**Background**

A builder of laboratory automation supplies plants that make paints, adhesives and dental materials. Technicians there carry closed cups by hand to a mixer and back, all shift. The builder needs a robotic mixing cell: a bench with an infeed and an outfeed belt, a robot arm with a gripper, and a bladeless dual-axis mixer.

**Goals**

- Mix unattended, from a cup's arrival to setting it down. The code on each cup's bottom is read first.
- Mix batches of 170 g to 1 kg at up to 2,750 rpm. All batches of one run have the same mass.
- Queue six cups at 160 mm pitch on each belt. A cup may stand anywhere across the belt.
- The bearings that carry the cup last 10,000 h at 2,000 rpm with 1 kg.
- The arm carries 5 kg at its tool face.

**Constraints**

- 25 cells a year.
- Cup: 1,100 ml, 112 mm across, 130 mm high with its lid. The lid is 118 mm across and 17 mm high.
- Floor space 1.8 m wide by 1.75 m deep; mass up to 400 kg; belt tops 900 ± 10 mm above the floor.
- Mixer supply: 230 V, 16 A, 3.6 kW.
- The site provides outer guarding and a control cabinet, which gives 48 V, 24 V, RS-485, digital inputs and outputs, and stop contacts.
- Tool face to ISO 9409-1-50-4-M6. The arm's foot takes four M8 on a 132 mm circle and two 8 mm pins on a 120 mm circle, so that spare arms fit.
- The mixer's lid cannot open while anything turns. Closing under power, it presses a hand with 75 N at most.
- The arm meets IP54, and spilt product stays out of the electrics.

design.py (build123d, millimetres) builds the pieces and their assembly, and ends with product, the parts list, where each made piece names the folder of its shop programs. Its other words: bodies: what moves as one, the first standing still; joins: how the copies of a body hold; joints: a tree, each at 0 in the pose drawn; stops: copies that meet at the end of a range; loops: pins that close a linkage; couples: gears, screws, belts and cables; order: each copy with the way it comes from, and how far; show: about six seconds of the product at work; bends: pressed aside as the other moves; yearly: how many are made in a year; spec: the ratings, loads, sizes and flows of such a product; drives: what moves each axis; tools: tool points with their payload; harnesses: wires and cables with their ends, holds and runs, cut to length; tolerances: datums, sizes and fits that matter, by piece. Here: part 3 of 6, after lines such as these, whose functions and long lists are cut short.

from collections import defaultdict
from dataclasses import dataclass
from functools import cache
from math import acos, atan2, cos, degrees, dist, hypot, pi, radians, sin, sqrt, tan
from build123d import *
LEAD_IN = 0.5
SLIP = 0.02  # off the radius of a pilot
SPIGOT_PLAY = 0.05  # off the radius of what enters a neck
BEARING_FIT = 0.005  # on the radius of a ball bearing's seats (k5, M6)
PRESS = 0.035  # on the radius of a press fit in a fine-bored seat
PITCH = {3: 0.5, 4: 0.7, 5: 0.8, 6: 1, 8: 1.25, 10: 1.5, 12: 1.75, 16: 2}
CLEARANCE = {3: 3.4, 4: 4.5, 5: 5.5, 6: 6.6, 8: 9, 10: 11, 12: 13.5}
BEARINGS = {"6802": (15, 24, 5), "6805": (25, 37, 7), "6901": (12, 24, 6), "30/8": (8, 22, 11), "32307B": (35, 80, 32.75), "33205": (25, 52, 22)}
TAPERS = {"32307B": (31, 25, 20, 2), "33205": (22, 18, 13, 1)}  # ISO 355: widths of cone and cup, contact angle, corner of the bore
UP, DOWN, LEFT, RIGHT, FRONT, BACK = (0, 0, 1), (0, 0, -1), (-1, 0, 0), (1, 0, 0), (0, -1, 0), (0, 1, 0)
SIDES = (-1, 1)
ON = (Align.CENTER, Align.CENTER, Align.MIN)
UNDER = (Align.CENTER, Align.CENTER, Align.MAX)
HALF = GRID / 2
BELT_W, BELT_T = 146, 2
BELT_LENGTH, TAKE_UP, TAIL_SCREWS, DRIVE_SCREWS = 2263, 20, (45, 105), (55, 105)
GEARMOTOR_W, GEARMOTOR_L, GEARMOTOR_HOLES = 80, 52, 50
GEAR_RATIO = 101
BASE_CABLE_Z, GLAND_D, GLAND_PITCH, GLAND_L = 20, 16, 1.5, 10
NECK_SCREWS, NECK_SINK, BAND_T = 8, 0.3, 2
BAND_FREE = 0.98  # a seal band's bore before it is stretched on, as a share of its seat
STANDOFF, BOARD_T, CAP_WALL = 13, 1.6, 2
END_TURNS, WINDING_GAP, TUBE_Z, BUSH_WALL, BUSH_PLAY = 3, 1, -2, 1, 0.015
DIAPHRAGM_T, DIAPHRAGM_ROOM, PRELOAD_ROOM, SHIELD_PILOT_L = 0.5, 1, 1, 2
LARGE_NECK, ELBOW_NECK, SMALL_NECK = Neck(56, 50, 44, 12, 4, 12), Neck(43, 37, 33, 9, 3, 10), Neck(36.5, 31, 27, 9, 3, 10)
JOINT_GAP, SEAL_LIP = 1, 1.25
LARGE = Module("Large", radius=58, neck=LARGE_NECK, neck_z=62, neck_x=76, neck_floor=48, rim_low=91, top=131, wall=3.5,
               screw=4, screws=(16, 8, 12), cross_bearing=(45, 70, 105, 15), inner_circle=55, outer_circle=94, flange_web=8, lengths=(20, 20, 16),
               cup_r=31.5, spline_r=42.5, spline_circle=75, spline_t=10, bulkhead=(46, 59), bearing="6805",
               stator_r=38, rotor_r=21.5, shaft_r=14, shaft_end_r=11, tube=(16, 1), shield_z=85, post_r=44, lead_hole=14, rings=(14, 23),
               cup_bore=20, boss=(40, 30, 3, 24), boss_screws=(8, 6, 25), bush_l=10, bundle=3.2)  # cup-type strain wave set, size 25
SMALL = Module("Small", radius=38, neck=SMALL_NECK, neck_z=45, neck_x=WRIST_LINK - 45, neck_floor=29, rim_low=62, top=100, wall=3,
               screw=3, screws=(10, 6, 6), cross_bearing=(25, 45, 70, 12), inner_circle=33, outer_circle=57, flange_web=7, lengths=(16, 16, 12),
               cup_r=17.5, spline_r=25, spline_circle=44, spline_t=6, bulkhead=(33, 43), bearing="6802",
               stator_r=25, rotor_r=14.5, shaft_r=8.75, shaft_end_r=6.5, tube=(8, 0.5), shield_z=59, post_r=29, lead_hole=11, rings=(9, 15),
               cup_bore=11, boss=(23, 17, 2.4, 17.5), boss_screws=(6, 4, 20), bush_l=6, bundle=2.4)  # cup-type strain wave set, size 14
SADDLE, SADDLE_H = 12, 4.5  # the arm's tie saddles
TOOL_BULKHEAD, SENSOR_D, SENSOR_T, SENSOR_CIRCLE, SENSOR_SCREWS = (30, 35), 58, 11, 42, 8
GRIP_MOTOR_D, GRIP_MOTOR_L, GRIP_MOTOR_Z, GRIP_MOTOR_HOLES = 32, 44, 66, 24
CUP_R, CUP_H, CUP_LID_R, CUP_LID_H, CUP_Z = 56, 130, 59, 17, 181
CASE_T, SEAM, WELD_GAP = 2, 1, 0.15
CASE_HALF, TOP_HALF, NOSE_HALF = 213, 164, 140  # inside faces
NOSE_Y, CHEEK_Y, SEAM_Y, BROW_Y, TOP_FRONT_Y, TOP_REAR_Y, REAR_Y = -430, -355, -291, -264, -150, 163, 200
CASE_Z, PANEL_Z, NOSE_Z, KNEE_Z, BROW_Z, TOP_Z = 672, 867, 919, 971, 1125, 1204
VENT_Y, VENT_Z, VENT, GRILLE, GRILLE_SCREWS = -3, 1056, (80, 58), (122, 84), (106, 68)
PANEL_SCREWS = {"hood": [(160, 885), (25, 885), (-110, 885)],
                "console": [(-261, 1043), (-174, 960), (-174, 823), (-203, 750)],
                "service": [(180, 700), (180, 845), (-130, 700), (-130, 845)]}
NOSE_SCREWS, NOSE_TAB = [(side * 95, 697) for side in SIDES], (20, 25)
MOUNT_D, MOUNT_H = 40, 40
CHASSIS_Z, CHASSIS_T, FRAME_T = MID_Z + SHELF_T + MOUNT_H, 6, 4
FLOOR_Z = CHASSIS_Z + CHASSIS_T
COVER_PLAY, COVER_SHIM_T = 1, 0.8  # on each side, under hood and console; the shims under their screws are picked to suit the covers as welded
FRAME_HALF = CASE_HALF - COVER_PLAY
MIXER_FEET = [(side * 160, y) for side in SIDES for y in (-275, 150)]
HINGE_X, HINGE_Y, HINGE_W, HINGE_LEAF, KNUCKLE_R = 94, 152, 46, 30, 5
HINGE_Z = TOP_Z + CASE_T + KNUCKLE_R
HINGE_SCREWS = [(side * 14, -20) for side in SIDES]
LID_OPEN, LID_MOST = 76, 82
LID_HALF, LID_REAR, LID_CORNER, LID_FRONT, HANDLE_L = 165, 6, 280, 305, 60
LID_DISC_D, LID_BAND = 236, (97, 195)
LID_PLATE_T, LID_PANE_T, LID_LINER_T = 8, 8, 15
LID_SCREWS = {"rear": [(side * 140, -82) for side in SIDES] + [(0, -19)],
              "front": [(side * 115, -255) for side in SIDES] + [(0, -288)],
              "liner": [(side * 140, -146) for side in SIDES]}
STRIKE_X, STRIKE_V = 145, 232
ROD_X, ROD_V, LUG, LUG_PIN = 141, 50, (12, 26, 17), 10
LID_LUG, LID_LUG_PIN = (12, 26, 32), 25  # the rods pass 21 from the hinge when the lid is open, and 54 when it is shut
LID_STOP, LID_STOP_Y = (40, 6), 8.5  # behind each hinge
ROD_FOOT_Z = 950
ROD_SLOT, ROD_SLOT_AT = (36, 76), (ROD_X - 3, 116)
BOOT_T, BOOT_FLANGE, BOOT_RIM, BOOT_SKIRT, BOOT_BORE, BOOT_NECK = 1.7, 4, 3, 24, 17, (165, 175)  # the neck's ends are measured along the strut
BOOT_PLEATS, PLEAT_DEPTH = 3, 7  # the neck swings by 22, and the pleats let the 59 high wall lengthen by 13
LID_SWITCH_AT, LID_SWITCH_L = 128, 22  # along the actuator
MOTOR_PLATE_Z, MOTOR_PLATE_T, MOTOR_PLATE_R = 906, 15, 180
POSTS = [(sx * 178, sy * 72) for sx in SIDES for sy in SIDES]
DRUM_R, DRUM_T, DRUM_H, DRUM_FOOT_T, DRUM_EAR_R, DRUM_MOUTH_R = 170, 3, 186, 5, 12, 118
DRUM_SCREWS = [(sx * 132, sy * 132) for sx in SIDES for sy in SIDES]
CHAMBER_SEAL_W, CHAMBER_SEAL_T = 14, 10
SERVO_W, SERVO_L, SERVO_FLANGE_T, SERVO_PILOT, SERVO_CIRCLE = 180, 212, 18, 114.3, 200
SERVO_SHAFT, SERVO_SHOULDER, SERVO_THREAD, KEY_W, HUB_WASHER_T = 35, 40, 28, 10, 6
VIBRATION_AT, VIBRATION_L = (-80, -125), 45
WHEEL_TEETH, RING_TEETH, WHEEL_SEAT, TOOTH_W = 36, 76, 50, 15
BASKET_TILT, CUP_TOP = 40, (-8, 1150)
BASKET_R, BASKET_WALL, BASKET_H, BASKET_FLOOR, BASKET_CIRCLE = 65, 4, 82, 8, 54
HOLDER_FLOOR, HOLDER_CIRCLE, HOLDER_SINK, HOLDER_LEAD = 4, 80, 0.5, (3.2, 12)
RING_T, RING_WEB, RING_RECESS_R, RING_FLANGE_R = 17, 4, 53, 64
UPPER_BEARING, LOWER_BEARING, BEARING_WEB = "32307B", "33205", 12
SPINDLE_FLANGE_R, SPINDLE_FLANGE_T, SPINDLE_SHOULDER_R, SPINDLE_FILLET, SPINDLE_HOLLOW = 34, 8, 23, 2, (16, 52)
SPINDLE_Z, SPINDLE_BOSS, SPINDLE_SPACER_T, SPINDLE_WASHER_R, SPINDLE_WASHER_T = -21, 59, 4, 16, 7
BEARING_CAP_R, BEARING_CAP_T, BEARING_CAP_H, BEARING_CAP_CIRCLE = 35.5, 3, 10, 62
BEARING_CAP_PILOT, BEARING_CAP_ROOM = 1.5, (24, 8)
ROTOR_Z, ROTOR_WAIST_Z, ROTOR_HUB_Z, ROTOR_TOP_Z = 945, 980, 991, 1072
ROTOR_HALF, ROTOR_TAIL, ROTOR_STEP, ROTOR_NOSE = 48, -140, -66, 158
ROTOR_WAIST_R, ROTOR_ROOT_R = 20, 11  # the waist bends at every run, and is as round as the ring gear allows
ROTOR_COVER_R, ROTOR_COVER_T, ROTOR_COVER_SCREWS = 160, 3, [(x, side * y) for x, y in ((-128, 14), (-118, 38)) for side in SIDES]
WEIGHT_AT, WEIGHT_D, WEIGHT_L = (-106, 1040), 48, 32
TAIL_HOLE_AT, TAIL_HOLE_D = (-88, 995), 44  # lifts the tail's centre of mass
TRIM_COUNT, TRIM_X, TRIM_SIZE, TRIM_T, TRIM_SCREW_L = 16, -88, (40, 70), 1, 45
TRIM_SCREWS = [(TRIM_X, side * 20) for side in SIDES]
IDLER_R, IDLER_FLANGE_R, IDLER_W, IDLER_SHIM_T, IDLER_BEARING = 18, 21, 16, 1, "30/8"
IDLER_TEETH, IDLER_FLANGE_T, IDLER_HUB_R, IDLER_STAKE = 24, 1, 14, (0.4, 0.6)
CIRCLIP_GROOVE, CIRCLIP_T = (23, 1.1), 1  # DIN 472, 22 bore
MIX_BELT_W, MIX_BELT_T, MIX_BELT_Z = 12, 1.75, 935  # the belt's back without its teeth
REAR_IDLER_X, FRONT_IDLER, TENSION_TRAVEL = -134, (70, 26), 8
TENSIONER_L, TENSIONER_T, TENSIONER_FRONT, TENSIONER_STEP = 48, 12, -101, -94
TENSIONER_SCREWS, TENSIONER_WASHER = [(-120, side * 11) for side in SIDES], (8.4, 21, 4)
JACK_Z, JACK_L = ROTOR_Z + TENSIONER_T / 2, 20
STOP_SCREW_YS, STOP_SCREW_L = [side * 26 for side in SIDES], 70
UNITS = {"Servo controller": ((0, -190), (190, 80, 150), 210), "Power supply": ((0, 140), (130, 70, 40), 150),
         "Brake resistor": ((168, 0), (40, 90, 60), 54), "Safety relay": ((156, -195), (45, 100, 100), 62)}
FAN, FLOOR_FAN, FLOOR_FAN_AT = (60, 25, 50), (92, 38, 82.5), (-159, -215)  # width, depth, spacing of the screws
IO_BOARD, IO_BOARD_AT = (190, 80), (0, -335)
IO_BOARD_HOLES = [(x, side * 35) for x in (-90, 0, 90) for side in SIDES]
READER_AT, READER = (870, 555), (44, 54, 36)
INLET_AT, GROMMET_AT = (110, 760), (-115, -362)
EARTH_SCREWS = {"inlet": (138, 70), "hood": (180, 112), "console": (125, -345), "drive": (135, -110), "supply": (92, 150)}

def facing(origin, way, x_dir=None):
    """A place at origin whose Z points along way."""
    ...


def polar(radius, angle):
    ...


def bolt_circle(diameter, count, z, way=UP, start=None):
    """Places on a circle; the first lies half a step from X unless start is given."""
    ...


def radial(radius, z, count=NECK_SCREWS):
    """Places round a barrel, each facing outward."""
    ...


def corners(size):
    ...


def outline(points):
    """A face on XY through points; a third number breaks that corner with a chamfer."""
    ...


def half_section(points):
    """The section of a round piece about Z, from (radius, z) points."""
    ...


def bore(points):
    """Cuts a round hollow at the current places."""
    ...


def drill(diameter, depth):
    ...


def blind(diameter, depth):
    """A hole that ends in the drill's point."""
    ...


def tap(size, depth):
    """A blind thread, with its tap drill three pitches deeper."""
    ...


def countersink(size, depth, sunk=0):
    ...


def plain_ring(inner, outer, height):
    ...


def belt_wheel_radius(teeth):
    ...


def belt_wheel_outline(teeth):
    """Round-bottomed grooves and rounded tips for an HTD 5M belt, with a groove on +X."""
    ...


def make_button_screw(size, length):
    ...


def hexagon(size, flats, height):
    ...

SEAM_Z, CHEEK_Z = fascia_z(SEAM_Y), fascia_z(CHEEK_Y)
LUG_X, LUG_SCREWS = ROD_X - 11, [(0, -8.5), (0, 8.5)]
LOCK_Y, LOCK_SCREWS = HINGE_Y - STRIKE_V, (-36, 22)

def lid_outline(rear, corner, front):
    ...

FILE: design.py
def liner_outline(play):
    with BuildSketch() as shape:
        with Locations((0, -HINGE_Y)):
            Circle(LID_DISC_D / 2 + play)
        with Locations((0, -sum(LID_BAND) / 2)):
            Rectangle(2 * (LID_HALF + play), LID_BAND[1] - LID_BAND[0] + 2 * play)
        fillet(shape.vertices().filter_by_position(Axis.X, -LID_DISC_D / 2, LID_DISC_D / 2), 20 - play)
    return shape.sketch


HINGE_HOLES = [(side * HINGE_X + x, y) for side in SIDES for x, y in HINGE_SCREWS]
LUG_HOLES = [(side * LUG_X, y - ROD_V) for side in SIDES for _, y in LUG_SCREWS]


def make_lid_pane():
    with BuildPart() as pane:
        with BuildSketch() as shape:
            add(lid_outline(LID_REAR, LID_CORNER + HANDLE_L + 5, LID_FRONT + HANDLE_L))
            fillet(shape.vertices().group_by(Axis.Y)[0], 28)
            with Locations(LUG_HOLES + [spot for spots in LID_SCREWS.values() for spot in spots]):
                Circle(CLEARANCE[5] / 2, mode=Mode.SUBTRACT)
        extrude(amount=LID_PANE_T)
        with BuildSketch() as grip:
            half, near, far = LID_HALF - 42, LID_FRONT + 3, LID_FRONT + 40
            with BuildLine():
                inner = ThreePointArc((-half, 14 - near), (0, -near), (half, 14 - near))
                outer = ThreePointArc((-half, 11 - far), (0, -far), (half, 11 - far))
                Line(inner @ 0, outer @ 0)
                Line(inner @ 1, outer @ 1)
            make_face()
            fillet(grip.vertices(), 8)
        extrude(amount=LID_PANE_T, mode=Mode.SUBTRACT)
    return pane.part


def lid_plate(which, tapped, through=()):
    both = lid_outline(LID_REAR, LID_CORNER, LID_FRONT) - liner_outline(0.5)
    with BuildPart() as plate:
        extrude(both.faces().sort_by(Axis.Y)[which], LID_PLATE_T, dir=UP)
        for spots, diameter in ((tapped, 5), (through, CLEARANCE[5])):
            if spots:
                with Locations([(x, y, LID_PLATE_T) for x, y in spots]):
                    drill(diameter, LID_PLATE_T)
    return plate.part


def make_lid_front_plate():
    return lid_plate(0, LID_SCREWS["front"] + [(side * STRIKE_X, -STRIKE_V) for side in SIDES])


def make_lid_rear_plate():
    return lid_plate(1, LID_SCREWS["rear"] + HINGE_HOLES, LUG_HOLES)


def make_lid_liner():
    with BuildPart() as liner:
        extrude(liner_outline(0), LID_LINER_T)
        with Locations([(x, y, LID_LINER_T) for x, y in LID_SCREWS["liner"]]):
            drill(5, LID_LINER_T)
    return liner.part


def hinge_leaf(side, knuckles):
    """side -1 lies on the case, and side 1 under the lid."""
    with BuildPart() as leaf:
        with Locations((0, -(HINGE_LEAF + KNUCKLE_R + 0.5) / 2, side * (KNUCKLE_R - 1.75))):
            Box(HINGE_W, HINGE_LEAF - KNUCKLE_R - 0.5, 3.5)
        for x, width in knuckles:
            with Locations((x, 0, 0)):
                Cylinder(KNUCKLE_R - 0.3, width, rotation=(0, 90, 0))
            with Locations((x, -4, side * (KNUCKLE_R - 1.75))):
                Box(width, 6, 3.5)
        Cylinder(2.05 if side > 0 else 2, HINGE_W, rotation=(0, 90, 0), mode=Mode.SUBTRACT if side > 0 else Mode.ADD)
        with Locations([facing((x, y, side * (KNUCKLE_R - 3.5)), (0, 0, -side)) for x, y in HINGE_SCREWS]):
            countersink(5, 3.5)
    return leaf.part


def make_hinge_fixed_leaf():
    return hinge_leaf(-1, [(side * (HINGE_W / 2 - 6), 12) for side in SIDES])


def make_hinge_moving_leaf():
    return hinge_leaf(1, [(0, HINGE_W - 24.2)])


def make_strike_pin():
    with BuildPart() as pin:
        revolve(half_section([(0, 7), (2.5, 7), (2.5, 0), (9, 0), (9, -4, 1), (4, -4), (4, -20), (2.5, -20), (2.5, -25), (4, -25), (4, -32, 2), (0, -32)]), Axis.Z)
    return pin.part


def make_lid_lock():
    with BuildPart() as lock:
        with Locations((0, sum(LOCK_SCREWS) / 2, 0)):
            Box(26, 72, 32, align=UNDER)
        Box(12, 20, 27, align=UNDER, mode=Mode.SUBTRACT)
        with Locations([(0, y, 0) for y in LOCK_SCREWS]):
            drill(4, 10)
    return lock.part


def make_rod_lug():
    with BuildPart() as lug:
        Box(*LUG, align=ON)
        with Locations([facing((x, y, 0), DOWN) for x, y in LUG_SCREWS]):
            drill(5, LUG[2])
        with Locations(facing((LUG[0] / 2, 0, LUG_PIN), RIGHT)):
            drill(5, LUG[0])
    return lug.part


def make_lid_lug():
    with BuildPart() as lug:
        Box(*LID_LUG, align=ON)
        with Locations([facing((x, y, 0), DOWN) for x, y in LUG_SCREWS]):
            tap(5, 12)
        with Locations(facing((LID_LUG[0] / 2, 0, LID_LUG_PIN), RIGHT)):
            drill(5, LID_LUG[0])
    return lug.part


def lid_stop_height(y):
    """Where the rear edge of the fully open lid lies over the hood, y behind the stop's middle."""
    return KNUCKLE_R + LID_REAR / sin(radians(LID_MOST)) + (LID_STOP_Y + y) / tan(radians(LID_MOST))


def make_lid_stop():
    half = LID_STOP[1] / 2
    with BuildPart() as stop:
        extrude(Plane.YZ * outline([(-half, 0), (half, 0), (half, lid_stop_height(half)), (-half, lid_stop_height(-half))]), LID_STOP[0] / 2, both=True)
    return stop.part


def make_rod_pivot():
    with BuildPart() as screw:
        revolve(half_section([(0, -9.5), (2.5, -9.5, LEAD_IN), (2.5, 0), (3, 0), (3, 10), (5, 10), (5, 14.5, LEAD_IN), (0, 14.5)]), Axis.Z)
        with BuildSketch(Plane.XY.offset(14.5)):
            RegularPolygon(1.5, 6, major_radius=False)
        extrude(amount=-2.5, mode=Mode.SUBTRACT)
    return screw.part


LID = Pos(0, HINGE_Y, HINGE_Z) * Rot(-LID_OPEN, 0, 0)
ROD_HEAD = (LID * Pos(0, -ROD_V, KNUCKLE_R - LID_LUG_PIN)).position
ROD_FOOT = Vector(0, REAR_Y - LUG_PIN, ROD_FOOT_Z)
STRUT = facing(ROD_FOOT, ROD_HEAD - ROD_FOOT, RIGHT)
STRUT_L, STRUT_R = 215, 9


def rod_eye():
    add(Solid.make_cylinder(6.5, 9.8, Plane.YZ.offset(-4.9)))
    add(Solid.make_cylinder(3.03, 10, Plane.YZ.offset(-5)), mode=Mode.SUBTRACT)


def strut_tube(motor_r):
    with BuildPart() as tube:
        revolve(half_section([(0, 4), (4, 4), (4, 20), (motor_r, 36), (motor_r, 115), (STRUT_R, 125), (STRUT_R, STRUT_L, 1), (4.55, STRUT_L), (4.55, 60), (0, 60)]), Axis.Z)
        rod_eye()
    return tube.part


def strut_rod():
    with BuildPart() as rod:
        revolve(half_section([(0, -4), (4.5, -4), (4.5, -185), (0, -185)]), Axis.Z)
        rod_eye()
    return rod.part


def rod_boot(side):
    """A gaiter as it lies when fitted. It lines a slot of the hood and is stretched onto the strut's tube: spills stay in it, and are drawn off from above."""
    slot, strut = Vector(side * ROD_SLOT_AT[0], ROD_SLOT_AT[1], TOP_Z), Pos(side * ROD_X, 0) * STRUT
    top, low, narrow = slot - (0, 0, BOOT_SKIRT), (strut * Pos(0, 0, BOOT_NECK[1])).position, BOOT_BORE + 2 * BOOT_T

    def section(at, grow, share=0):
        with BuildSketch() as shape:
            RectangleRounded(*(size + (narrow - size) * share + 2 * grow for size in ROD_SLOT), 5 + grow)
        return Pos(at) * shape.face()

    def neck(z, grow):
        with BuildSketch() as shape:
            Circle(narrow / 2 + grow)
        return strut * Pos(0, 0, z) * shape.face()

    with BuildPart() as boot:
        extrude(section(slot, BOOT_FLANGE), -2)
        for grow, mode in ((0, Mode.ADD), (-BOOT_T, Mode.SUBTRACT)):
            shares = [k / (2 * BOOT_PLEATS) for k in range(2 * BOOT_PLEATS)]
            folds = [section(top + (low - top) * share, grow + k % 2 * PLEAT_DEPTH, share) for k, share in enumerate(shares)]
            extrude(folds[0], BOOT_SKIRT + CASE_T + BOOT_RIM, mode=mode)
            loft(folds, ruled=True, mode=mode)
            loft([folds[-1], neck(BOOT_NECK[1], grow)], ruled=True, mode=mode)
            extrude(neck(BOOT_NECK[0], grow), BOOT_NECK[1] - BOOT_NECK[0], mode=mode)
    return boot.part


def make_left_rod_boot():
    return rod_boot(-1)


def make_right_rod_boot():
    return rod_boot(1)


def make_lid_switch():
    """Clips onto the actuator's tube, and closes on the magnet in the rod's end only while the lid stands 73 degrees open or more."""
    with BuildPart() as switch:
        with BuildSketch():
            Circle(STRUT_R + 1.5)
            Rectangle(STRUT_R + 9, 10, align=(Align.MIN, Align.CENTER))
            Circle(STRUT_R, mode=Mode.SUBTRACT)
            Rectangle(2 * STRUT_R, 2 * STRUT_R - 1, align=(Align.MAX, Align.CENTER), mode=Mode.SUBTRACT)
        extrude(amount=LID_SWITCH_L)
    return switch.part


def make_lid_actuator():
    return strut_tube(14)


def make_lid_actuator_rod():
    return strut_rod()


def make_gas_spring():
    return strut_tube(9.5)


def make_gas_spring_rod():
    return strut_rod()


# ---------------------------------------------------------------- Mixer: chassis and drive
FAN_SCREWS, FLOOR_FAN_SCREWS = (corners((size[2], size[2])) for size in (FAN, FLOOR_FAN))


def make_chassis_plate():
    half = [(FRAME_HALF, REAR_Y - COVER_PLAY), (FRAME_HALF, CHEEK_Y + COVER_PLAY), (NOSE_HALF - COVER_PLAY, NOSE_Y + COVER_PLAY)]
    with BuildPart() as plate:
        with BuildSketch() as shape:
            add(outline(half + [(-x, y) for x, y in half[::-1]]))
            fillet(shape.vertices(), 5)
            with Locations(POSTS + MIXER_FEET):
                Circle(CLEARANCE[8] / 2, mode=Mode.SUBTRACT)
            with Locations([(x + side * span / 2, y) for (x, y), _, span in UNITS.values() for side in SIDES]):
                Circle(2, mode=Mode.SUBTRACT)
            with Locations(IO_BOARD_AT), Locations(IO_BOARD_HOLES):
                Circle(1.5, mode=Mode.SUBTRACT)
            with Locations(FLOOR_FAN_AT):
                Circle(FLOOR_FAN[0] / 2 - 2, mode=Mode.SUBTRACT)
                with Locations(FLOOR_FAN_SCREWS):
                    Circle(CLEARANCE[4] / 2, mode=Mode.SUBTRACT)
            with Locations(GROMMET_AT):
                Circle(9, mode=Mode.SUBTRACT)
            with Locations(*EARTH_SCREWS.values()):
                Circle(2.5, mode=Mode.SUBTRACT)
        extrude(amount=CHASSIS_T)
    return plate.part


def make_chassis_grommet():
    under = -CHASSIS_T - 0.2
    with BuildPart() as grommet:
        revolve(half_section([(7.7, under - 3), (8.5, under - 3), (9.5, under - 0.5), (9.5, under), (8.9, under), (8.9, 0), (11, 0), (11, 1.5), (7.7, 1.5, 1)]), Axis.Z)
        with PolarLocations(8.5, 6):
            Box(4, 2, 10, align=UNDER, mode=Mode.SUBTRACT)  # leaves six barbed legs
    return grommet.part


def tie_mount(size):
    """The wires lie along X on the bridge, and the tie passes under it."""
    with BuildPart() as mount:
        Box(size, size, 1.5, align=ON)
        Box(8, 5, SADDLE_H, align=ON)
        with Locations((0, 0, 1.5)):
            Box(5, 5, 2, align=ON, mode=Mode.SUBTRACT)
    return mount.part


def make_tie_mount():
    return tie_mount(19)


def make_tie_saddle():
    return tie_mount(SADDLE)


def make_earth_washer():
    return plain_ring(2.65, 5, 1)


def make_cover_shim():
    return plain_ring(2.5, 6, COVER_SHIM_T)


def make_panel_washer():
    return plain_ring(2.15, 4, 1)


def make_earth_stud():
    with BuildPart() as stud:
        revolve(half_section([(0, 0), (3.25, 0), (3.25, 1), (2.5, 1), (2.5, 10, LEAD_IN), (0, 10)]), Axis.Z)
    return stud.part


def make_earth_screw():
    return make_button_screw(5, 8)


def make_nose_tab():
    """Stands on the chassis and takes a screw of the console's nose."""
    with BuildPart() as tab:
        with BuildSketch() as shape:
            Rectangle(*NOSE_TAB, align=(Align.CENTER, Align.MIN))
            fillet(shape.vertices().group_by(Axis.Y)[-1], 3)
            with Locations((0, NOSE_SCREWS[0][1] - FLOOR_Z)):
                Circle(2, mode=Mode.SUBTRACT)
        extrude(amount=FRAME_T)
    return tab.part


def make_side_frame():
    top, front = BROW_Z - 18, CHEEK_Y + 20
    with BuildPart() as frame:
        with BuildSketch() as shape:
            add(outline([(front, FLOOR_Z), (REAR_Y - 7, FLOOR_Z), (REAR_Y - 7, top), (BROW_Y, top), (front, CHEEK_Z)]))
            fillet(shape.vertices(), 3)
            for y, z, w, h in ((25, 785, 270, 140), (-270, 830, 80, 220), (20, 950, 280, 80), (-275, 996, 100, 44)):
                with Locations((y, z)):
                    RectangleRounded(w, h, 15, mode=Mode.SUBTRACT)
            with Locations([spot for spots in PANEL_SCREWS.values() for spot in spots]):
                Circle(2, mode=Mode.SUBTRACT)
            with Locations((VENT_Y, VENT_Z)):
                Circle(FAN[0] / 2 - 3, mode=Mode.SUBTRACT)
                with Locations(corners(GRILLE_SCREWS)):
                    Circle(2, mode=Mode.SUBTRACT)
        extrude(amount=FRAME_T)
        with Locations([facing((VENT_Y + y, VENT_Z + z, 0), DOWN) for y, z in FAN_SCREWS]):
            countersink(4, FRAME_T)
    return frame.part


def make_rubber_mount():
    with BuildPart() as mount:
        Cylinder(MOUNT_D / 2, MOUNT_H, align=ON)
        with Locations(Pos(0, 0, MOUNT_H), facing((0, 0, 0), DOWN)):
            drill(8, 12)
    return mount.part


def make_isolator():
    with BuildPart() as mount:
        Cylinder(MOUNT_D / 2, MOUNT_H, align=ON)
        Cylinder(4, 16, align=UNDER)
        with Locations((0, 0, MOUNT_H)):
            drill(8, 12)
    return mount.part


def make_post():
    height = MOTOR_PLATE_Z - MOUNT_H - FLOOR_Z
    with BuildPart() as post:
        Cylinder(MOUNT_D / 2, height, align=ON)
        with Locations(Pos(0, 0, height), facing((0, 0, 0), DOWN)):
            tap(8, 20)
    return post.part

def drum_foot_outline(*more):
    """A disc with an ear for each of the drum's screws."""
    with BuildSketch() as shape:
        Circle(MOTOR_PLATE_R)
        with Locations(DRUM_SCREWS):
            Circle(DRUM_EAR_R)
        for size in more:
            RectangleRounded(*size)
        fillet([v for v in shape.vertices() if abs(hypot(v.X, v.Y) - MOTOR_PLATE_R) < 0.01 and abs(v.Y) > 1], 8)
    return shape.sketch


def make_motor_plate():
    with BuildPart() as plate:
        extrude(drum_foot_outline((2 * POSTS[-1][0] + MOUNT_D, 2 * POSTS[-1][1] + MOUNT_D, MOUNT_D / 2)), MOTOR_PLATE_T)
        bore([(SERVO_PILOT / 2 + SLIP, 0), (SERVO_PILOT / 2 + SLIP, 4), (WHEEL_SEAT / 2, 4), (WHEEL_SEAT / 2, MOTOR_PLATE_T)])
        with Locations([Pos(x, y, MOTOR_PLATE_T) for x, y in POSTS]):
            drill(CLEARANCE[8], MOTOR_PLATE_T)
        with Locations([Pos(x, y, MOTOR_PLATE_T) for x, y in DRUM_SCREWS]):
            drill(8, MOTOR_PLATE_T)
        with Locations(bolt_circle(SERVO_CIRCLE, 4, MOTOR_PLATE_T)):
            drill(12, MOTOR_PLATE_T)
        with Locations(facing((*VIBRATION_AT, 0), DOWN)):
            tap(6, 9)
    return plate.part


def make_drum_foot():
    """Bedded on liquid gasket. The drum lifts off, and leaves belt, idlers and tensioner open from the side."""
    with BuildPart() as foot:
        with BuildSketch():
            add(drum_foot_outline())
            Circle(DRUM_R, mode=Mode.SUBTRACT)
            with Locations(DRUM_SCREWS):
                Circle(CLEARANCE[8] / 2, mode=Mode.SUBTRACT)
        extrude(amount=DRUM_FOOT_T)
    return foot.part


def make_guard_drum():
    return plain_ring(DRUM_R, DRUM_R + DRUM_T, DRUM_H)


def make_drum_cover():
    return plain_ring(DRUM_MOUTH_R, DRUM_R + DRUM_T, DRUM_T)


def make_chamber_seal():
    """The mouth ring sinks 3 into it, which shuts the chamber off from the electrics and lets the drum float."""
    return plain_ring(DRUM_MOUTH_R, DRUM_MOUTH_R + CHAMBER_SEAL_W, CHAMBER_SEAL_T)


def make_vibration_sensor():
    with BuildPart() as sensor:
        with BuildSketch():
            RegularPolygon(12, 6, major_radius=False)
        extrude(amount=10)
        Cylinder(11, VIBRATION_L, align=ON)
        Cylinder(3, 7, align=UNDER)
    return sensor.part


def make_servo_motor():
    with BuildPart() as motor:
        with BuildSketch():
            RectangleRounded(SERVO_W, SERVO_W, 10)
        extrude(amount=-SERVO_FLANGE_T)
        extrude(outline([(x, y, 56) for x, y in (polar(SERVO_W / sqrt(2), angle) for angle in (45, 135, 225, 315))]), -SERVO_L)
        Cylinder(SERVO_PILOT / 2, 3.5, align=ON)
        with Locations((0, 0, 3.5)):
            drill(SERVO_SHOULDER + 0.1, 83.5)
        with Locations(bolt_circle(SERVO_CIRCLE, 4, 0)):
            drill(CLEARANCE[12], SERVO_FLANGE_T)
    return motor.part


KEY_L, KEY_H, KEY_FLOOR, KEY_Z = 36, 8, SERVO_SHAFT / 2 - 5, (ROTOR_Z + ROTOR_HUB_Z) / 2  # DIN 6885
KEYWAY_R = KEY_FLOOR + KEY_H + 0.3


def key_outline():
    with BuildSketch(Plane.YZ) as shape:
        SlotOverall(KEY_L, KEY_W, rotation=90)
    return shape.sketch


def make_servo_shaft():
    shoulder, end = ROTOR_Z - MOTOR_PLATE_Z, ROTOR_HUB_Z - MOTOR_PLATE_Z - 1
    with BuildPart() as shaft:
        revolve(half_section([(0, -79.9), (SERVO_SHOULDER / 2, -79.9), (SERVO_SHOULDER / 2, shoulder), (SERVO_SHAFT / 2, shoulder), (SERVO_SHAFT / 2, end, 1), (0, end)]), Axis.Z)
        extrude(Pos(KEY_FLOOR, 0, KEY_Z - MOTOR_PLATE_Z) * key_outline(), KEY_H, mode=Mode.SUBTRACT)
        with Locations((0, 0, end)):
            drill(12, SERVO_THREAD)
    return shaft.part


def make_shaft_key():
    with BuildPart() as key:
        extrude(key_outline(), KEY_H)
    return key.part


def make_hub_washer():
    return plain_ring(6.5, 24, HUB_WASHER_T)


def flanged_unit(size, span):
    with BuildPart() as unit:
        Box(*size, align=ON)
        Box(span + 12, size[1] - 10, 2, align=ON)
        with Locations((0, 0, 2)), GridLocations(span, 0, 2, 1):
            drill(CLEARANCE[4], 2)
    return unit.part


def make_servo_controller():
    return flanged_unit(*UNITS["Servo controller"][1:])


def make_power_supply():
    return flanged_unit(*UNITS["Power supply"][1:])


def make_brake_resistor():
    return flanged_unit(*UNITS["Brake resistor"][1:])


def make_safety_relay():
    return flanged_unit(*UNITS["Safety relay"][1:])


def make_code_reader():
    with BuildPart() as reader:
        add(flanged_unit(READER, READER[0] + 20))
        with Locations((0, 0, READER[2])):
            drill(26, 2)
    return reader.part


def fan(width, depth, spacing):
    with BuildPart() as frame:
        with BuildSketch():
            RectangleRounded(width, width, 4)
            Circle(width / 2 - 2, mode=Mode.SUBTRACT)
            Circle(width / 4 - 1)
            with PolarLocations(0.35 * width, 7):
                Rectangle(0.27 * width, 2)
            with GridLocations(spacing, spacing, 2, 2):
                Circle(2, mode=Mode.SUBTRACT)
        extrude(amount=depth)
    return frame.part


def make_fan():
    return fan(*FAN)


def make_floor_fan():
    return fan(*FLOOR_FAN)


def interlock_board_outline():
    with BuildSketch() as shape:
        RectangleRounded(*IO_BOARD, 3)
        with Locations(IO_BOARD_HOLES):
            Circle(1.6, mode=Mode.SUBTRACT)
    return shape.sketch


def make_interlock_board():
    with BuildPart() as board:
        extrude(interlock_board_outline(), BOARD_T)
    return board.part


# ---------------------------------------------------------------- Mixer: rotor
BASKET = Pos(CUP_TOP[0], 0, CUP_TOP[1]) * Rot(0, -BASKET_TILT, 0) * Pos(0, 0, -CUP_H - HOLDER_FLOOR - BASKET_FLOOR)
UPPER_SEAT_Z = SPINDLE_Z - TAPERS[UPPER_BEARING][1]
LOWER_SEAT_Z = UPPER_SEAT_Z - BEARING_WEB
SPINDLE_END = LOWER_SEAT_Z - BEARINGS[LOWER_BEARING][2] + 0.5
BEARING_CAP = BASKET * facing((0, 0, SPINDLE_Z - SPINDLE_BOSS), DOWN, RIGHT)
BELT_ON_IDLER = IDLER_R + MIX_BELT_T / 2
BELT_ON_RING, BELT_ON_WHEEL, BELT_ON_TEETH = (belt_wheel_radius(teeth) + MIX_BELT_T / 2 for teeth in (RING_TEETH, WHEEL_TEETH, IDLER_TEETH))
RING_MIDDLE = (BASKET * Pos(0, 0, -TOOTH_W / 2)).position
SIDE_IDLER = (RING_MIDDLE.X - (RING_MIDDLE.Z - MIX_BELT_Z) / tan(radians(BASKET_TILT)) - BELT_ON_TEETH * tan(radians(BASKET_TILT / 2)),
              MIX_BELT_Z + BELT_ON_TEETH)
REAR_IDLER = (REAR_IDLER_X, BELT_ON_RING - BELT_ON_TEETH)


def rotor_side():
    """The arm from the side, as (x, z). Its tail is high, so that the weights balance the cup's tilting moment too."""
    def on_boss(across, z):
        point = (BASKET * Pos(across, 0, z)).position
        return point.X, point.Z

    slope = tan(radians(BASKET_TILT))
    (top_x, top_z), (low_x, low_z) = on_boss(ROTOR_HALF + 2, SPINDLE_Z), on_boss(0, SPINDLE_Z - SPINDLE_BOSS)
    hollows = [(top_x - (top_z - ROTOR_WAIST_Z) / slope, ROTOR_WAIST_Z), (-34, ROTOR_HUB_Z)]
    nose = [(ROTOR_NOSE, low_z + (ROTOR_NOSE - low_x) * slope), (ROTOR_NOSE, top_z - (ROTOR_NOSE - top_x) / slope)]
    with BuildSketch() as side:
        add(outline([(ROTOR_TAIL, ROTOR_Z), (low_x - (low_z - ROTOR_Z) / slope, ROTOR_Z), *nose, (top_x, top_z, 2), hollows[0],
                     (26, ROTOR_HUB_Z), hollows[1], (ROTOR_STEP, ROTOR_TOP_Z), (ROTOR_TAIL, ROTOR_TOP_Z, 3)]))
        for (x, z), radius in zip(hollows, (ROTOR_WAIST_R, ROTOR_ROOT_R)):
            fillet(side.vertices().sort_by_distance((x, z, 0))[0], radius)
    return side.sketch


UPPER_SEAT_R, LOWER_SEAT_R = (BEARINGS[code][1] / 2 - PRESS for code in (UPPER_BEARING, LOWER_BEARING))
CAGE_ROOM_R, CAGE_ROOM, WEB_BORE_R = 33, 4, 22


def make_rotor_arm():
    with BuildPart() as arm:
        extrude(Plane.XZ * rotor_side(), ROTOR_HALF, both=True)
        with Locations((TENSIONER_STEP, 0, ROTOR_Z)):
            Box(TENSIONER_STEP - ROTOR_TAIL, 2 * ROTOR_HALF, TENSIONER_T, align=(Align.MAX, Align.CENTER, Align.MIN), mode=Mode.SUBTRACT)
        with Locations((0, 0, ROTOR_HUB_Z)):  # H7 on the k6 shaft, keyway JS9
            drill(SERVO_SHAFT, ROTOR_HUB_Z - ROTOR_Z)
            Box(KEYWAY_R, KEY_W, ROTOR_HUB_Z - ROTOR_Z, align=(Align.MIN, Align.CENTER, Align.MAX), mode=Mode.SUBTRACT)
        bore([(SERVO_SHAFT / 2 + LEAD_IN, ROTOR_Z), (SERVO_SHAFT / 2, ROTOR_Z + LEAD_IN)])
        with Locations(BASKET):
            end = SPINDLE_Z - SPINDLE_BOSS
            bore([(UPPER_SEAT_R + LEAD_IN, SPINDLE_Z), (UPPER_SEAT_R, SPINDLE_Z - LEAD_IN), (UPPER_SEAT_R, UPPER_SEAT_Z), (CAGE_ROOM_R, UPPER_SEAT_Z),
                  (CAGE_ROOM_R, UPPER_SEAT_Z - CAGE_ROOM), (WEB_BORE_R, UPPER_SEAT_Z - CAGE_ROOM), (WEB_BORE_R, LOWER_SEAT_Z),
                  (LOWER_SEAT_R, LOWER_SEAT_Z), (LOWER_SEAT_R, end + LEAD_IN), (LOWER_SEAT_R + LEAD_IN, end)])
        with Locations([BEARING_CAP * spot for spot in bolt_circle(BEARING_CAP_CIRCLE, 4, 0)]):
            tap(4, 9)
        with Locations(facing((WEIGHT_AT[0], ROTOR_HALF, WEIGHT_AT[1]), BACK)):
            drill(12.2, 2 * ROTOR_HALF)
        with Locations(facing((TAIL_HOLE_AT[0], ROTOR_HALF, TAIL_HOLE_AT[1]), BACK)):
            drill(TAIL_HOLE_D, 2 * ROTOR_HALF)
        with Locations([facing((SIDE_IDLER[0], side * ROTOR_HALF, SIDE_IDLER[1]), (0, side, 0)) for side in SIDES]):
            tap(8, 19)
        with Locations([facing((FRONT_IDLER[0], side * FRONT_IDLER[1], ROTOR_Z), DOWN) for side in SIDES]):
            tap(8, 17)
        with Locations([Pos(x, y, ROTOR_TOP_Z) for x, y in ROTOR_COVER_SCREWS]):
            tap(6, 12)
        with Locations([Pos(x, y, ROTOR_TOP_Z) for x, y in TRIM_SCREWS]):
            tap(8, TRIM_SCREW_L)  # deep enough for the same screws with no trim weight
        with Locations([facing((x, y, ROTOR_Z + TENSIONER_T), DOWN) for x, y in TENSIONER_SCREWS]):
            tap(8, 17)
        with Locations([facing((TENSIONER_STEP, y, JACK_Z), LEFT) for y in STOP_SCREW_YS]):
            tap(6, 21)
    return arm.part


def bearing_cap_section():
    pilot, dome = LOWER_SEAT_R - SPIGOT_PLAY, BEARING_CAP_ROOM[0] + 2
    return half_section([(0, -BEARING_CAP_PILOT), (pilot, -BEARING_CAP_PILOT, 0.3), (pilot, 0), (BEARING_CAP_R, 0), (BEARING_CAP_R, BEARING_CAP_T, LEAD_IN),
                         (dome, BEARING_CAP_T), (dome, BEARING_CAP_H, 1), (0, BEARING_CAP_H)])


def make_bearing_cap():
    """Shuts the outer end of the bearings' bore, where the grease is thrown; it is bedded on liquid gasket."""
    with BuildPart() as cap:
        revolve(bearing_cap_section(), Axis.Z)
        bore([(BEARING_CAP_ROOM[0], -BEARING_CAP_PILOT), BEARING_CAP_ROOM])
        with Locations(bolt_circle(BEARING_CAP_CIRCLE, 4, BEARING_CAP_T)):
            drill(CLEARANCE[4], BEARING_CAP_T)
    return cap.part


def make_tension_frame():
    """A jack screw pushes it off the arm's step, against the heads of two stop screws, and two hexagon screws clamp it; with the drum off, all are reached from the side."""
    with BuildPart() as frame:
        with BuildSketch():
            with Locations((TENSIONER_FRONT, 0)):
                RectangleRounded(TENSIONER_L, 2 * REAR_IDLER[1] + 24, 8, align=(Align.MAX, Align.CENTER))
            with Locations(TENSIONER_SCREWS):
                SlotCenterToCenter(TENSION_TRAVEL, CLEARANCE[8], mode=Mode.SUBTRACT)
            with Locations([(REAR_IDLER_X, side * REAR_IDLER[1]) for side in SIDES]):
                Circle(4, mode=Mode.SUBTRACT)
        extrude(amount=TENSIONER_T)
        with Locations(facing((TENSIONER_FRONT, 0, TENSIONER_T / 2), RIGHT)):
            tap(5, JACK_L - 2)
            drill(5 - PITCH[5], TENSIONER_L)
        with Locations([facing((TENSIONER_FRONT, y, TENSIONER_T / 2), RIGHT) for y in STOP_SCREW_YS]):
            drill(CLEARANCE[6], TENSIONER_L)
    return frame.part


def make_tensioner_washer():
    inside, outside, thickness = TENSIONER_WASHER
    return plain_ring(inside / 2, outside / 2, thickness)


def make_rotor_cover():
    with BuildPart() as cover:
        with BuildSketch():
            Circle(ROTOR_COVER_R)
            with Locations((CUP_TOP[0] + (CUP_TOP[1] - ROTOR_TOP_Z - ROTOR_COVER_T) * tan(radians(BASKET_TILT)), 0)):
                SlotOverall(182, 142, mode=Mode.SUBTRACT)
            with Locations(ROTOR_COVER_SCREWS):
                Circle(CLEARANCE[6] / 2, mode=Mode.SUBTRACT)
            with Locations(TRIM_SCREWS):
                Circle(CLEARANCE[8] / 2, mode=Mode.SUBTRACT)
        extrude(amount=ROTOR_COVER_T)
    return cover.part


def make_counterweight():
    with BuildPart() as weight:
        revolve(half_section([(6.1, 0), (WEIGHT_D / 2, 0, 1), (WEIGHT_D / 2, WEIGHT_L, 1), (6.1, WEIGHT_L)]), Axis.Z)
    return weight.part


def make_trim_weight():
    with BuildPart() as weight:
        with BuildSketch():
            with Locations((TRIM_X, 0)):
                RectangleRounded(*TRIM_SIZE, 5)
            with Locations(TRIM_SCREWS):
                Circle(CLEARANCE[8] / 2, mode=Mode.SUBTRACT)
        extrude(amount=TRIM_T)
    return weight.part


def make_weight_nut():
    return hexagon(12, 18, 12)


IDLER_REACH = BEARINGS[IDLER_BEARING][2] / 2
IDLER_SEAT_R = BEARINGS[IDLER_BEARING][1] / 2 - 2 * BEARING_FIT  # P6, for warm aluminium; the bearing has C3 play
IDLER_TRACK = IDLER_W / 2 - IDLER_FLANGE_T


def idler_section(track_r=IDLER_R, top=((IDLER_FLANGE_R, IDLER_TRACK), (IDLER_FLANGE_R, IDLER_W / 2))):
    """The shoulder lies toward the arm, so that spin and weight press it against the bearing."""
    half, seat = IDLER_W / 2, IDLER_SEAT_R
    return half_section([(seat - 1.5, -half), (IDLER_FLANGE_R, -half), (IDLER_FLANGE_R, -IDLER_TRACK), (track_r, -IDLER_TRACK), (track_r, IDLER_TRACK), *top,
                         (seat, top[-1][1], 0.3), (seat, -IDLER_REACH), (seat - 1.5, -IDLER_REACH)])


def toothed_idler_section(staked):
    """As turned, with stock on the tips; staking spreads the hub's rim over the loose flange."""
    (spread, height), half, hub = IDLER_STAKE, IDLER_W / 2, IDLER_HUB_R
    rim = [(hub, half), (hub + spread, half), (hub + spread, half + height)] if staked else [(hub, half + height + 0.1)]
    return idler_section(belt_wheel_radius(IDLER_TEETH) + 0.1, [(hub, IDLER_TRACK), *rim])


def idler(section, teeth=0):
    with BuildPart() as wheel:
        revolve(section, Axis.Z)
        bore([(CIRCLIP_GROOVE[0] / 2, IDLER_REACH), (CIRCLIP_GROOVE[0] / 2, IDLER_REACH + CIRCLIP_GROOVE[1])])
        if teeth:
            cut_belt_grooves(teeth, TOOTH_W - IDLER_TRACK)
    return wheel.part


def make_idler():
    return idler(idler_section())


def make_toothed_idler(staked=True):
    return idler(toothed_idler_section(staked), IDLER_TEETH)


def make_idler_flange():
    return plain_ring(IDLER_HUB_R + 0.1, IDLER_FLANGE_R, IDLER_FLANGE_T)


def make_idler_circlip():
    with BuildPart() as clip:
        with BuildSketch():
            Circle(CIRCLIP_GROOVE[0] / 2)
            Circle(CIRCLIP_GROOVE[0] / 2 - 2.5, mode=Mode.SUBTRACT)
            Rectangle(CIRCLIP_GROOVE[0], 5, align=(Align.MIN, Align.CENTER), mode=Mode.SUBTRACT)
        extrude(amount=CIRCLIP_T)
    return clip.part


def make_idler_shim():
    """Keeps the screw's head off the bearing's seal."""
    return plain_ring(4.05, 6, IDLER_SHIM_T)


def make_short_idler_spacer():
    return plain_ring(4.05, 6.2, ROTOR_Z - MIX_BELT_Z - IDLER_REACH)


def make_long_idler_spacer():
    return plain_ring(4.05, 6.2, BELT_ON_RING - ROTOR_HALF - IDLER_REACH)


WHEEL_H = MIX_BELT_Z + TOOTH_W / 2 - MOTOR_PLATE_Z - MOTOR_PLATE_T


def cut_belt_grooves(teeth, top):
    with BuildSketch(Plane.XY.offset(top), mode=Mode.PRIVATE) as grooves:
        Circle(belt_wheel_radius(teeth) + 5)
        add(belt_wheel_outline(teeth), mode=Mode.SUBTRACT)
    extrude(grooves.sketch, TOOTH_W, dir=DOWN, mode=Mode.SUBTRACT)


def wheel_section():
    """As turned, with stock on the tips."""
    tip, seat, hole, collar = belt_wheel_radius(WHEEL_TEETH) + 0.1, WHEEL_SEAT / 2 + PRESS, SERVO_SHOULDER / 2 + 0.5, WHEEL_H - TOOTH_W
    return half_section([(hole, -10), (seat, -10, LEAD_IN), (seat, 0), (tip + 3, 0), (tip + 3, collar, LEAD_IN), (tip, collar),
                         (tip, WHEEL_H, LEAD_IN), (hole, WHEEL_H, LEAD_IN)])


def make_stationary_wheel():
    """It also stands round the shaft as a dam against spills."""
    with BuildPart() as wheel:
        revolve(wheel_section(), Axis.Z)
        cut_belt_grooves(WHEEL_TEETH, WHEEL_H)
    return wheel.part


def ring_gear_section():
    """As turned, with stock on the tips. The belt runs between its flange and the basket's floor."""
    tip, flange, web = belt_wheel_radius(RING_TEETH) + 0.1, RING_T - TOOTH_W, RING_T - RING_WEB
    return half_section([(RING_RECESS_R, 0), (RING_FLANGE_R, 0), (RING_FLANGE_R, flange, 1), (tip, flange), (tip, RING_T), (10, RING_T), (10, web), (RING_RECESS_R, web)])


def make_ring_gear():
    with BuildPart() as ring:
        revolve(ring_gear_section(), Axis.Z)
        cut_belt_grooves(RING_TEETH, RING_T)
        with Locations(bolt_circle(BASKET_CIRCLE, 6, RING_T)):
            drill(CLEARANCE[6], RING_T)
    return ring.part


UPPER_JOURNAL_R, LOWER_JOURNAL_R = (BEARINGS[code][0] / 2 + 2 * BEARING_FIT for code in (UPPER_BEARING, LOWER_BEARING))  # n5
SPINDLE_ROOTS = [(UPPER_JOURNAL_R, UPPER_SEAT_Z + BEARINGS[UPPER_BEARING][2]), (LOWER_JOURNAL_R, LOWER_SEAT_Z + SPINDLE_SPACER_T)]


def spindle_section():
    (upper, shoulder), (lower, step) = SPINDLE_ROOTS
    flange, top = -RING_WEB - SPINDLE_FLANGE_T, BASKET_FLOOR / 2
    with BuildSketch(Plane.XZ) as section:
        add(outline([(0, SPINDLE_END), (lower, SPINDLE_END, LEAD_IN), (lower, step), (upper, step, LEAD_IN), (upper, shoulder), (SPINDLE_SHOULDER_R, shoulder),
                     (SPINDLE_SHOULDER_R, flange), (SPINDLE_FLANGE_R, flange, LEAD_IN), (SPINDLE_FLANGE_R, -RING_WEB, LEAD_IN),
                     (10 - SLIP, -RING_WEB), (10 - SLIP, top, LEAD_IN), (0, top)]))
        fillet([section.vertices().sort_by_distance((r, z, 0))[0] for r, z in SPINDLE_ROOTS], SPINDLE_FILLET)
        fillet(section.vertices().sort_by_distance((SPINDLE_SHOULDER_R, flange, 0))[0], 0.8)
    return section.sketch


def make_spindle():
    with BuildPart() as spindle:
        revolve(spindle_section(), Axis.Z)
        with Locations(bolt_circle(BASKET_CIRCLE, 6, -RING_WEB)):
            drill(6, SPINDLE_FLANGE_T)
        with Locations((0, 0, BASKET_FLOOR / 2)):
            blind(*SPINDLE_HOLLOW)
        with Locations(facing((0, 0, SPINDLE_END), DOWN)):
            tap(8, 15)
    return spindle.part


def make_spindle_spacer():
    """Lapped at assembly, until the two bearings have 0.02 to 0.05 of end play."""
    hole = LOWER_JOURNAL_R + 0.04
    with BuildPart() as spacer:
        revolve(half_section([(hole, 0), (17, 0), (17, SPINDLE_SPACER_T), (hole, SPINDLE_SPACER_T, SPINDLE_FILLET)]), Axis.Z)
    return spacer.part


def make_spindle_washer():
    with BuildPart() as washer:
        Cylinder(SPINDLE_WASHER_R, SPINDLE_WASHER_T, align=ON)
        with Locations((0, 0, SPINDLE_WASHER_T)):
            countersink(8, SPINDLE_WASHER_T)
    return washer.part


def make_basket():
    inner = BASKET_R - BASKET_WALL
    with BuildPart() as basket:
        revolve(half_section([(10, 0), (BASKET_R, 0, 1), (BASKET_R, BASKET_H - 5), (BASKET_R + 2, BASKET_H - 5), (BASKET_R + 2, BASKET_H, LEAD_IN),
                              (inner, BASKET_H, 1), (inner, BASKET_FLOOR), (10, BASKET_FLOOR)]), Axis.Z)
        with Locations(bolt_circle(BASKET_CIRCLE, 6, BASKET_FLOOR)):
            countersink(6, BASKET_FLOOR)
        with Locations(bolt_circle(HOLDER_CIRCLE, 3, BASKET_FLOOR)):
            drill(4, BASKET_FLOOR)
        with Locations(radial(BASKET_R, 24, 4)):
            drill(20, BASKET_WALL + 2)
    return basket.part


def make_cup_holder():
    seat, outer, height = CUP_R + 0.3, BASKET_R - BASKET_WALL - 0.15, BASKET_H - BASKET_FLOOR
    with BuildPart() as holder:
        revolve(half_section([(15, 0), (outer, 0, 1), (outer, height, 0.3), (seat + HOLDER_LEAD[0], height), (seat, height - HOLDER_LEAD[1]),
                              (seat, HOLDER_FLOOR), (15, HOLDER_FLOOR)]), Axis.Z)
        with Locations(bolt_circle(HOLDER_CIRCLE, 3, HOLDER_FLOOR)):
            countersink(4, HOLDER_FLOOR, HOLDER_SINK)
    return holder.part


def belt_strand(a, ra, b, rb):
    """The straight from one wheel to the next, seen from above; a radius is negative where the belt turns clockwise."""
    heading = atan2(b[1] - a[1], b[0] - a[0]) + pi / 2 - acos((ra - rb) / dist(a, b))
    return [Vector(x + r * sin(heading), y - r * cos(heading), MIX_BELT_Z) for (x, y), r in ((a, ra), (b, rb))]


def make_basket_belt():
    """From the ring gear under a side idler, round a rear and a front idler to the stationary wheel, and back on the other side."""
    def section(at, along, wide):
        return Plane(at, x_dir=wide, z_dir=along) * Face.make_rect(MIX_BELT_W, MIX_BELT_T)

    def straight(a, b, wide, twist=0):
        along = (b - a).normalized()
        stations = ((0, 0), (0.22, 0), (0.36, 0.25), (0.5, 0.5), (0.64, 0.75), (0.78, 1), (1, 1)) if twist else ((0, 0), (1, 0))
        return Solid.make_loft([section(a + (b - a) * f, along, Vector(wide).rotate(Axis((0, 0, 0), along), twist * t)).outer_wire() for f, t in stations], ruled=True)

    def wrap(a, b, centre, axis):
        angle = (a - centre).get_signed_angle(b - centre, Vector(axis)) % 360
        return Solid.revolve(section(a, Vector(axis).cross(a - centre), axis), angle, Axis(centre, axis))

    tilted = Plane(BASKET)
    side = Vector(SIDE_IDLER[0], BELT_ON_RING, SIDE_IDLER[1])
    rear, front, wheel = (Vector(*at, MIX_BELT_Z) for at in (REAR_IDLER, FRONT_IDLER, (0, 0)))
    down = [RING_MIDDLE + (0, BELT_ON_RING, 0), side - tilted.z_dir * BELT_ON_TEETH]
    back = [side - (0, 0, BELT_ON_TEETH), rear + (0, BELT_ON_TEETH, 0)]
    ahead = belt_strand(REAR_IDLER, BELT_ON_TEETH, FRONT_IDLER, -BELT_ON_IDLER)
    inward = belt_strand(FRONT_IDLER, -BELT_ON_IDLER, (0, 0), BELT_ON_WHEEL)
    half = [straight(*down, tilted.z_dir, 90), wrap(down[1], back[0], side, BACK), straight(*back, BACK, -90), wrap(back[1], ahead[0], rear, UP),
            straight(*ahead, UP), wrap(ahead[1], inward[0], front, DOWN), straight(*inward, UP)]
    ring_start, wheel_end = (Vector(p.X, -p.Y, p.Z) for p in (down[0], inward[1]))
    with BuildPart() as belt:
        add(half)
        mirror(about=Plane.XZ)
        add([wrap(ring_start, down[0], RING_MIDDLE, tilted.z_dir), wrap(inward[1], wheel_end, wheel, UP)])
    return belt.part


# ---------------------------------------------------------------- Parts list
AL, AL_STRONG, AL_PROFILE, AL_SHEET, AL_CAST = (f"aluminium {grade}" for grade in ("6061-T6", "7075-T6", "6063-T6", "5052-H32", "A356"))
STEEL, SHEET_STEEL, ALLOY_STEEL, STAINLESS = "mild steel S235", "steel DC01", "alloy steel 42CrMo4", "stainless steel 304"
BLUE, ARM_GREY, CAP_BLUE, CASE_GREY = "#120c9c anodised", "#8b8986 paint", "#86b8d2 paint", "#5f5f5c paint"
PALE, DARK = "#c2c2bd paint", "#31312e paint"
pieces = {}


def made(material, finish, *names):
    for name in names:
        pieces[name] = {"folder": name.lower().replace(" ", "_"), "material": material, "finish": finish}


def bought(name, what, material, finish, grams, *threads, **more):
    pieces[name] = {"bought": what, "material": material, "finish": finish, "grams": grams, **more}
    if threads:
        pieces[name]["threads"] = [thread for group in threads for thread in group]


def xyz(vector):
    return [round(value, 4) for value in vector]


def threaded(size, depth, spots=((0, 0, 0),), male=False, pitch=None):
    """Threads of a bought part, each running down from its place."""
    spots = [spot if isinstance(spot, Location) else Pos(*spot) for spot in spots]
    return [{"male": male, "d": size, "pitch": pitch or PITCH[size], "from": xyz(spot.position), "to": xyz((spot * Pos(0, 0, -depth)).position)} for spot in spots]


made(AL_PROFILE, BLUE, "Leg", "Top rail", "Low rail", "Cross rail", "Middle rail", "Side rail", "Deck bar", "Shelf bearer", "Stand leg", "Stand bar", "Stand tie", "Sensor bar")
made(AL, BLUE, "Small corner plate", "Medium corner plate", "Tall corner plate", "Large corner plate", "Bearer plate", "Foot plate", "Robot plate")
made(AL_SHEET, "#a9acab anodised", "Lower shelf", "Middle shelf")
bought("Slot nut", "T-slot nut M8, 45 series", "steel", "zinc steel", 18, threaded(8, 10, [(0, 0, -1)]))
bought("Double slot nut", "double T-slot nut 2 x M8, 45 series", "steel", "zinc steel", 70, threaded(8, 10, [(side * HALF, 0, -1) for side in SIDES]))
bought("Shelf slot nut", "T-slot nut M6, 45 series", "steel", "zinc steel", 20, threaded(6, 10, [(0, 0, -1)]))
bought("Small gusset", "die-cast T-slot gusset 45 x 45", "aluminium A380", BLUE, 70)
bought("Large gusset", "die-cast T-slot gusset 90 x 90", "aluminium A380", BLUE, 310)
bought("Levelling foot", "levelling foot M16, 78 mm, with rubber pad", "steel", "#706e69 paint", 420, threaded(16, 59, [(0, 0, 85)], male=True))
pieces["Foot nut"] = {"bought": "ISO4035 M16"}
bought("End cap", "profile end cap 45 x 90", "PA6", "#6d6d69 plastic", 14)
bought("Slot clip", "T-slot cable clip 6 mm", "PA6", "black plastic", 3)
bought("Cable clip", "screw-down cable clip 6 mm", "PA6", "black plastic", 2)

made(AL_PROFILE, "#686866 anodised", "Conveyor bed")
made(AL, "aluminium", "Tail plate", "Drive plate", "Guard block")
made("stainless steel 303", "stainless steel", "Drive roller", "Tail roller", "Tension cam")
made(STEEL, DARK, "Conveyor bracket")
made(SHEET_STEEL, "#9c9b94 paint", "Guard band", "Guard face")
GEARMOTOR = "flat brushless geared motor 24 V 30 W, 20:1, 80 mm frame, with built-in driver and a socket for a sensor that stops it"
bought("Belt gearmotor", GEARMOTOR, "aluminium", PALE, 1150, threaded(5, 12, corners((GEARMOTOR_HOLES, GEARMOTOR_HOLES))))
bought("Belt gearmotor shaft", GEARMOTOR, "steel", "steel", 36)
bought("Pulley", "timing pulley T5, 24 teeth, bore 10", "aluminium", "aluminium", 50, threaded(4, 8, [facing((13, 0, 18), RIGHT)]))
bought("Conveyor belt", f"endless conveyor belt {BELT_W} x {BELT_LENGTH}, white PU on fabric", "rubber", "#f4f4f4 plastic", 700)
bought("Cup sensor", "diffuse photoelectric sensor 24 V, range 300, with foot", "ABS", "#303236 plastic", 20)
bought("Drive belt", "timing belt 10 T5/380", "rubber", "black rubber", 9)

made(AL, ARM_GREY, "Arm base", "Wrist spacer")
made(AL, "#a3a19d anodised", "Upper arm collar", "Elbow collar", "Wrist collar", "Upper arm tube", "Forearm tube", "Tool housing", "Gripper coupling")
made(AL_CAST, ARM_GREY, "Elbow")
for j, size, motor, waves, brake, preload, grams in ((LARGE, 25, "76 mm, 48 V 500 W, 2.2 N m peak", 4, (0.7, 600), (0.6, 160), (500, 210, 190, 55, 150, 480, 110)),
                                                     (SMALL, 14, "50 mm, 48 V 110 W, 0.5 N m peak", 3, (0.42, 170), (0.4, 60), (190, 80, 40, 15, 30, 110, 30))):
    made(AL_CAST, ARM_GREY, f"{j.name} housing")
    made("PA12", CAP_BLUE, f"{j.name} cap")
    made("foam", "#77787a rubber", f"{j.name} cap gasket")  # closed-cell EPDM, self-adhesive
    made(AL_STRONG, "aluminium", f"{j.name} output flange")
    made(AL, "aluminium", f"{j.name} end shield")
    made(STAINLESS, "stainless steel", f"{j.name} cable tube")
    made("stainless spring steel 301", "stainless steel", f"{j.name} brake star")
    made(ALLOY_STEEL, "steel", f"{j.name} rotor shaft", f"{j.name} clamp ring")
    made("FR4", "green", f"{j.name} driver board")
    bearing = "crossed roller bearing {0} x {2} x {3}, sealed, drilled to order".format(*j.cross_bearing)
    reducer = f"strain wave reducer set size {size}, {GEAR_RATIO}:1, high-torque series, hollow"
    bought(f"{j.name} output bearing outer", bearing, "steel", "steel", grams[0])
    bought(f"{j.name} output bearing inner", bearing, "steel", "steel", grams[1], threaded(j.screw, j.relief_z - JOINT_GAP, bolt_circle(j.inner_circle, j.screws[0], JOINT_GAP, DOWN)))
    bought(f"{j.name} circular spline", reducer, "steel", "steel", grams[2])
    bought(f"{j.name} flexspline", reducer, "steel", "steel", grams[3])
    bought(f"{j.name} wave generator", reducer, "steel", "steel", grams[4])
    bought(f"{j.name} stator", f"frameless brushless motor {motor}", "steel", "copper", grams[5])
    bought(f"{j.name} rotor", f"frameless brushless motor {motor}", "steel", "blackened steel", grams[6])
    bought(f"{j.name} wave washer", f"wave spring washer for a {2 * j.shaft_end_r:g} shaft, {waves} waves, {brake[0]} thick, 1.3 high when free, {brake[1]} N at 1",
           "spring steel", "blackened steel", size // 12)
    bought(f"{j.name} preload spring",
           f"split bearing preload wave washer that clings in a {BEARINGS[j.bearing][1]} bore, {waves} waves, {preload[0]} thick, 2 high when free, {preload[1]} N at {PRELOAD_ROOM}",
           "spring steel", "blackened steel", size / 50)
    bought(f"{j.name} motor encoder", f"magnetic encoder ring {2 * j.rings[1]} on a self-locking ring nut", "steel", "blackened steel", size,
           threaded(2 * j.shaft_end_r, 3.5, [(0, 0, 3.5)], pitch=0.5))
    bought(f"{j.name} output encoder", f"absolute magnetic encoder ring {2 * j.rings[0]}", "steel", "blackened steel", size // 3)
    bought(f"{j.name} slide ring", f"PTFE-coated face seal {2 * j.neck.rebate:g} x {SEAL_LIP}", "rubber NBR", "#dcdcdc rubber", size // 5)
    bought(f"{j.name} tube bush", f"PTFE-lined wrapped bush {j.tube[0]} x {j.tube[0] + 2 * BUSH_WALL} x {j.bush_l}", "phosphor bronze", "bronze", 4.5 if j is LARGE else 1.4)
    bought(f"{j.name} wire guide", f"split strain-relief grommet {j.tube[0]} / {j.bundle} for a {BOARD_T} panel", "rubber EPDM", "black rubber", size / 40)
for name, neck in (("Large", LARGE_NECK), ("Elbow", ELBOW_NECK), ("Small", SMALL_NECK)):
    bought(f"{name} band", f"flat sealing band {2 * neck.rebate * BAND_FREE:.0f} x {neck.band} x {BAND_T}", "rubber EPDM", "#2a2a2a rubber", neck.band - 3)
made("stainless steel 303", "stainless steel", "Brake bridge")
bought("Brake solenoid", "spring-return pin solenoid 12 V 1.5 W, stroke 5, hardened 4 mm pin in an 8 mm guide nose", "steel", "zinc steel", 6)
bought("Standoff", "hex standoff M3 x 13, stud 6", "brass", "brass", 2, threaded(3, 6, male=True), threaded(3, 8, [(0, 0, STANDOFF)]))
bought("Shield standoff", "hex standoff M3 x 13, stud 12", "steel", "zinc steel", 2, threaded(3, 12, male=True), threaded(3, 8, [(0, 0, STANDOFF)]))
bought("Tie saddle", f"cable tie mount {SADDLE} x {SADDLE}, for bonding", "PA6", "black plastic", 0.4)
bought("Base gland", "cable gland M16 x 1.5 for 5 to 10 mm", "PA6", "black plastic", 5, threaded(GLAND_D, GLAND_L, male=True, pitch=GLAND_PITCH))
bought("Base plug", "M23 cable plug, 6 poles", "zinc", "#8a8884 paint", 70)
bought("Force sensor", "six-axis force and torque sensor with tool interface, 48 V in, 24 V 3 A out and 6 A for 1 s", "aluminium", "aluminium", 90,
       threaded(3, SENSOR_T, bolt_circle(SENSOR_CIRCLE, SENSOR_SCREWS, SENSOR_T)))
bought("Tool socket", "M8 panel socket, 8 poles, with leads", "brass", "chrome", 6, threaded(8, 8, male=True))
made(AL_STRONG, "aluminium", "Tool flange")
made(AL, "#161618 anodised", "Gripper body", "Gripper side cover")
made(STAINLESS, "stainless steel", "Gripper cover")
made("steel C45", "blackened steel", "Gripper pinion")
made("steel C45", "#2b2b2b ptfe", "Gripper rack")
made(AL_STRONG, "#dedee2 anodised", "Finger")
made("PA12", "#e6e5e8 plastic", "Finger cradle")
GRIP_MOTOR = "self-locking servo gearmotor 32 mm, 24 V 40 W, 2 N m rated and 6 N m peak, with encoder and RS-485 driver"
bought("Gripper motor", GRIP_MOTOR, "steel", "steel", 200, threaded(3, 8, [(side * GRIP_MOTOR_HOLES / 2, 0) for side in SIDES]))
bought("Gripper motor shaft", GRIP_MOTOR, "steel", "steel", 6)
bought("Cup", "mixing cup 1100 ml with screw lid", "PP", "#e9e7e6 plastic", 95, prop=True)
bought("Cup lid", "mixing cup 1100 ml with screw lid", "PP", "#efeeee plastic", 35, prop=True)
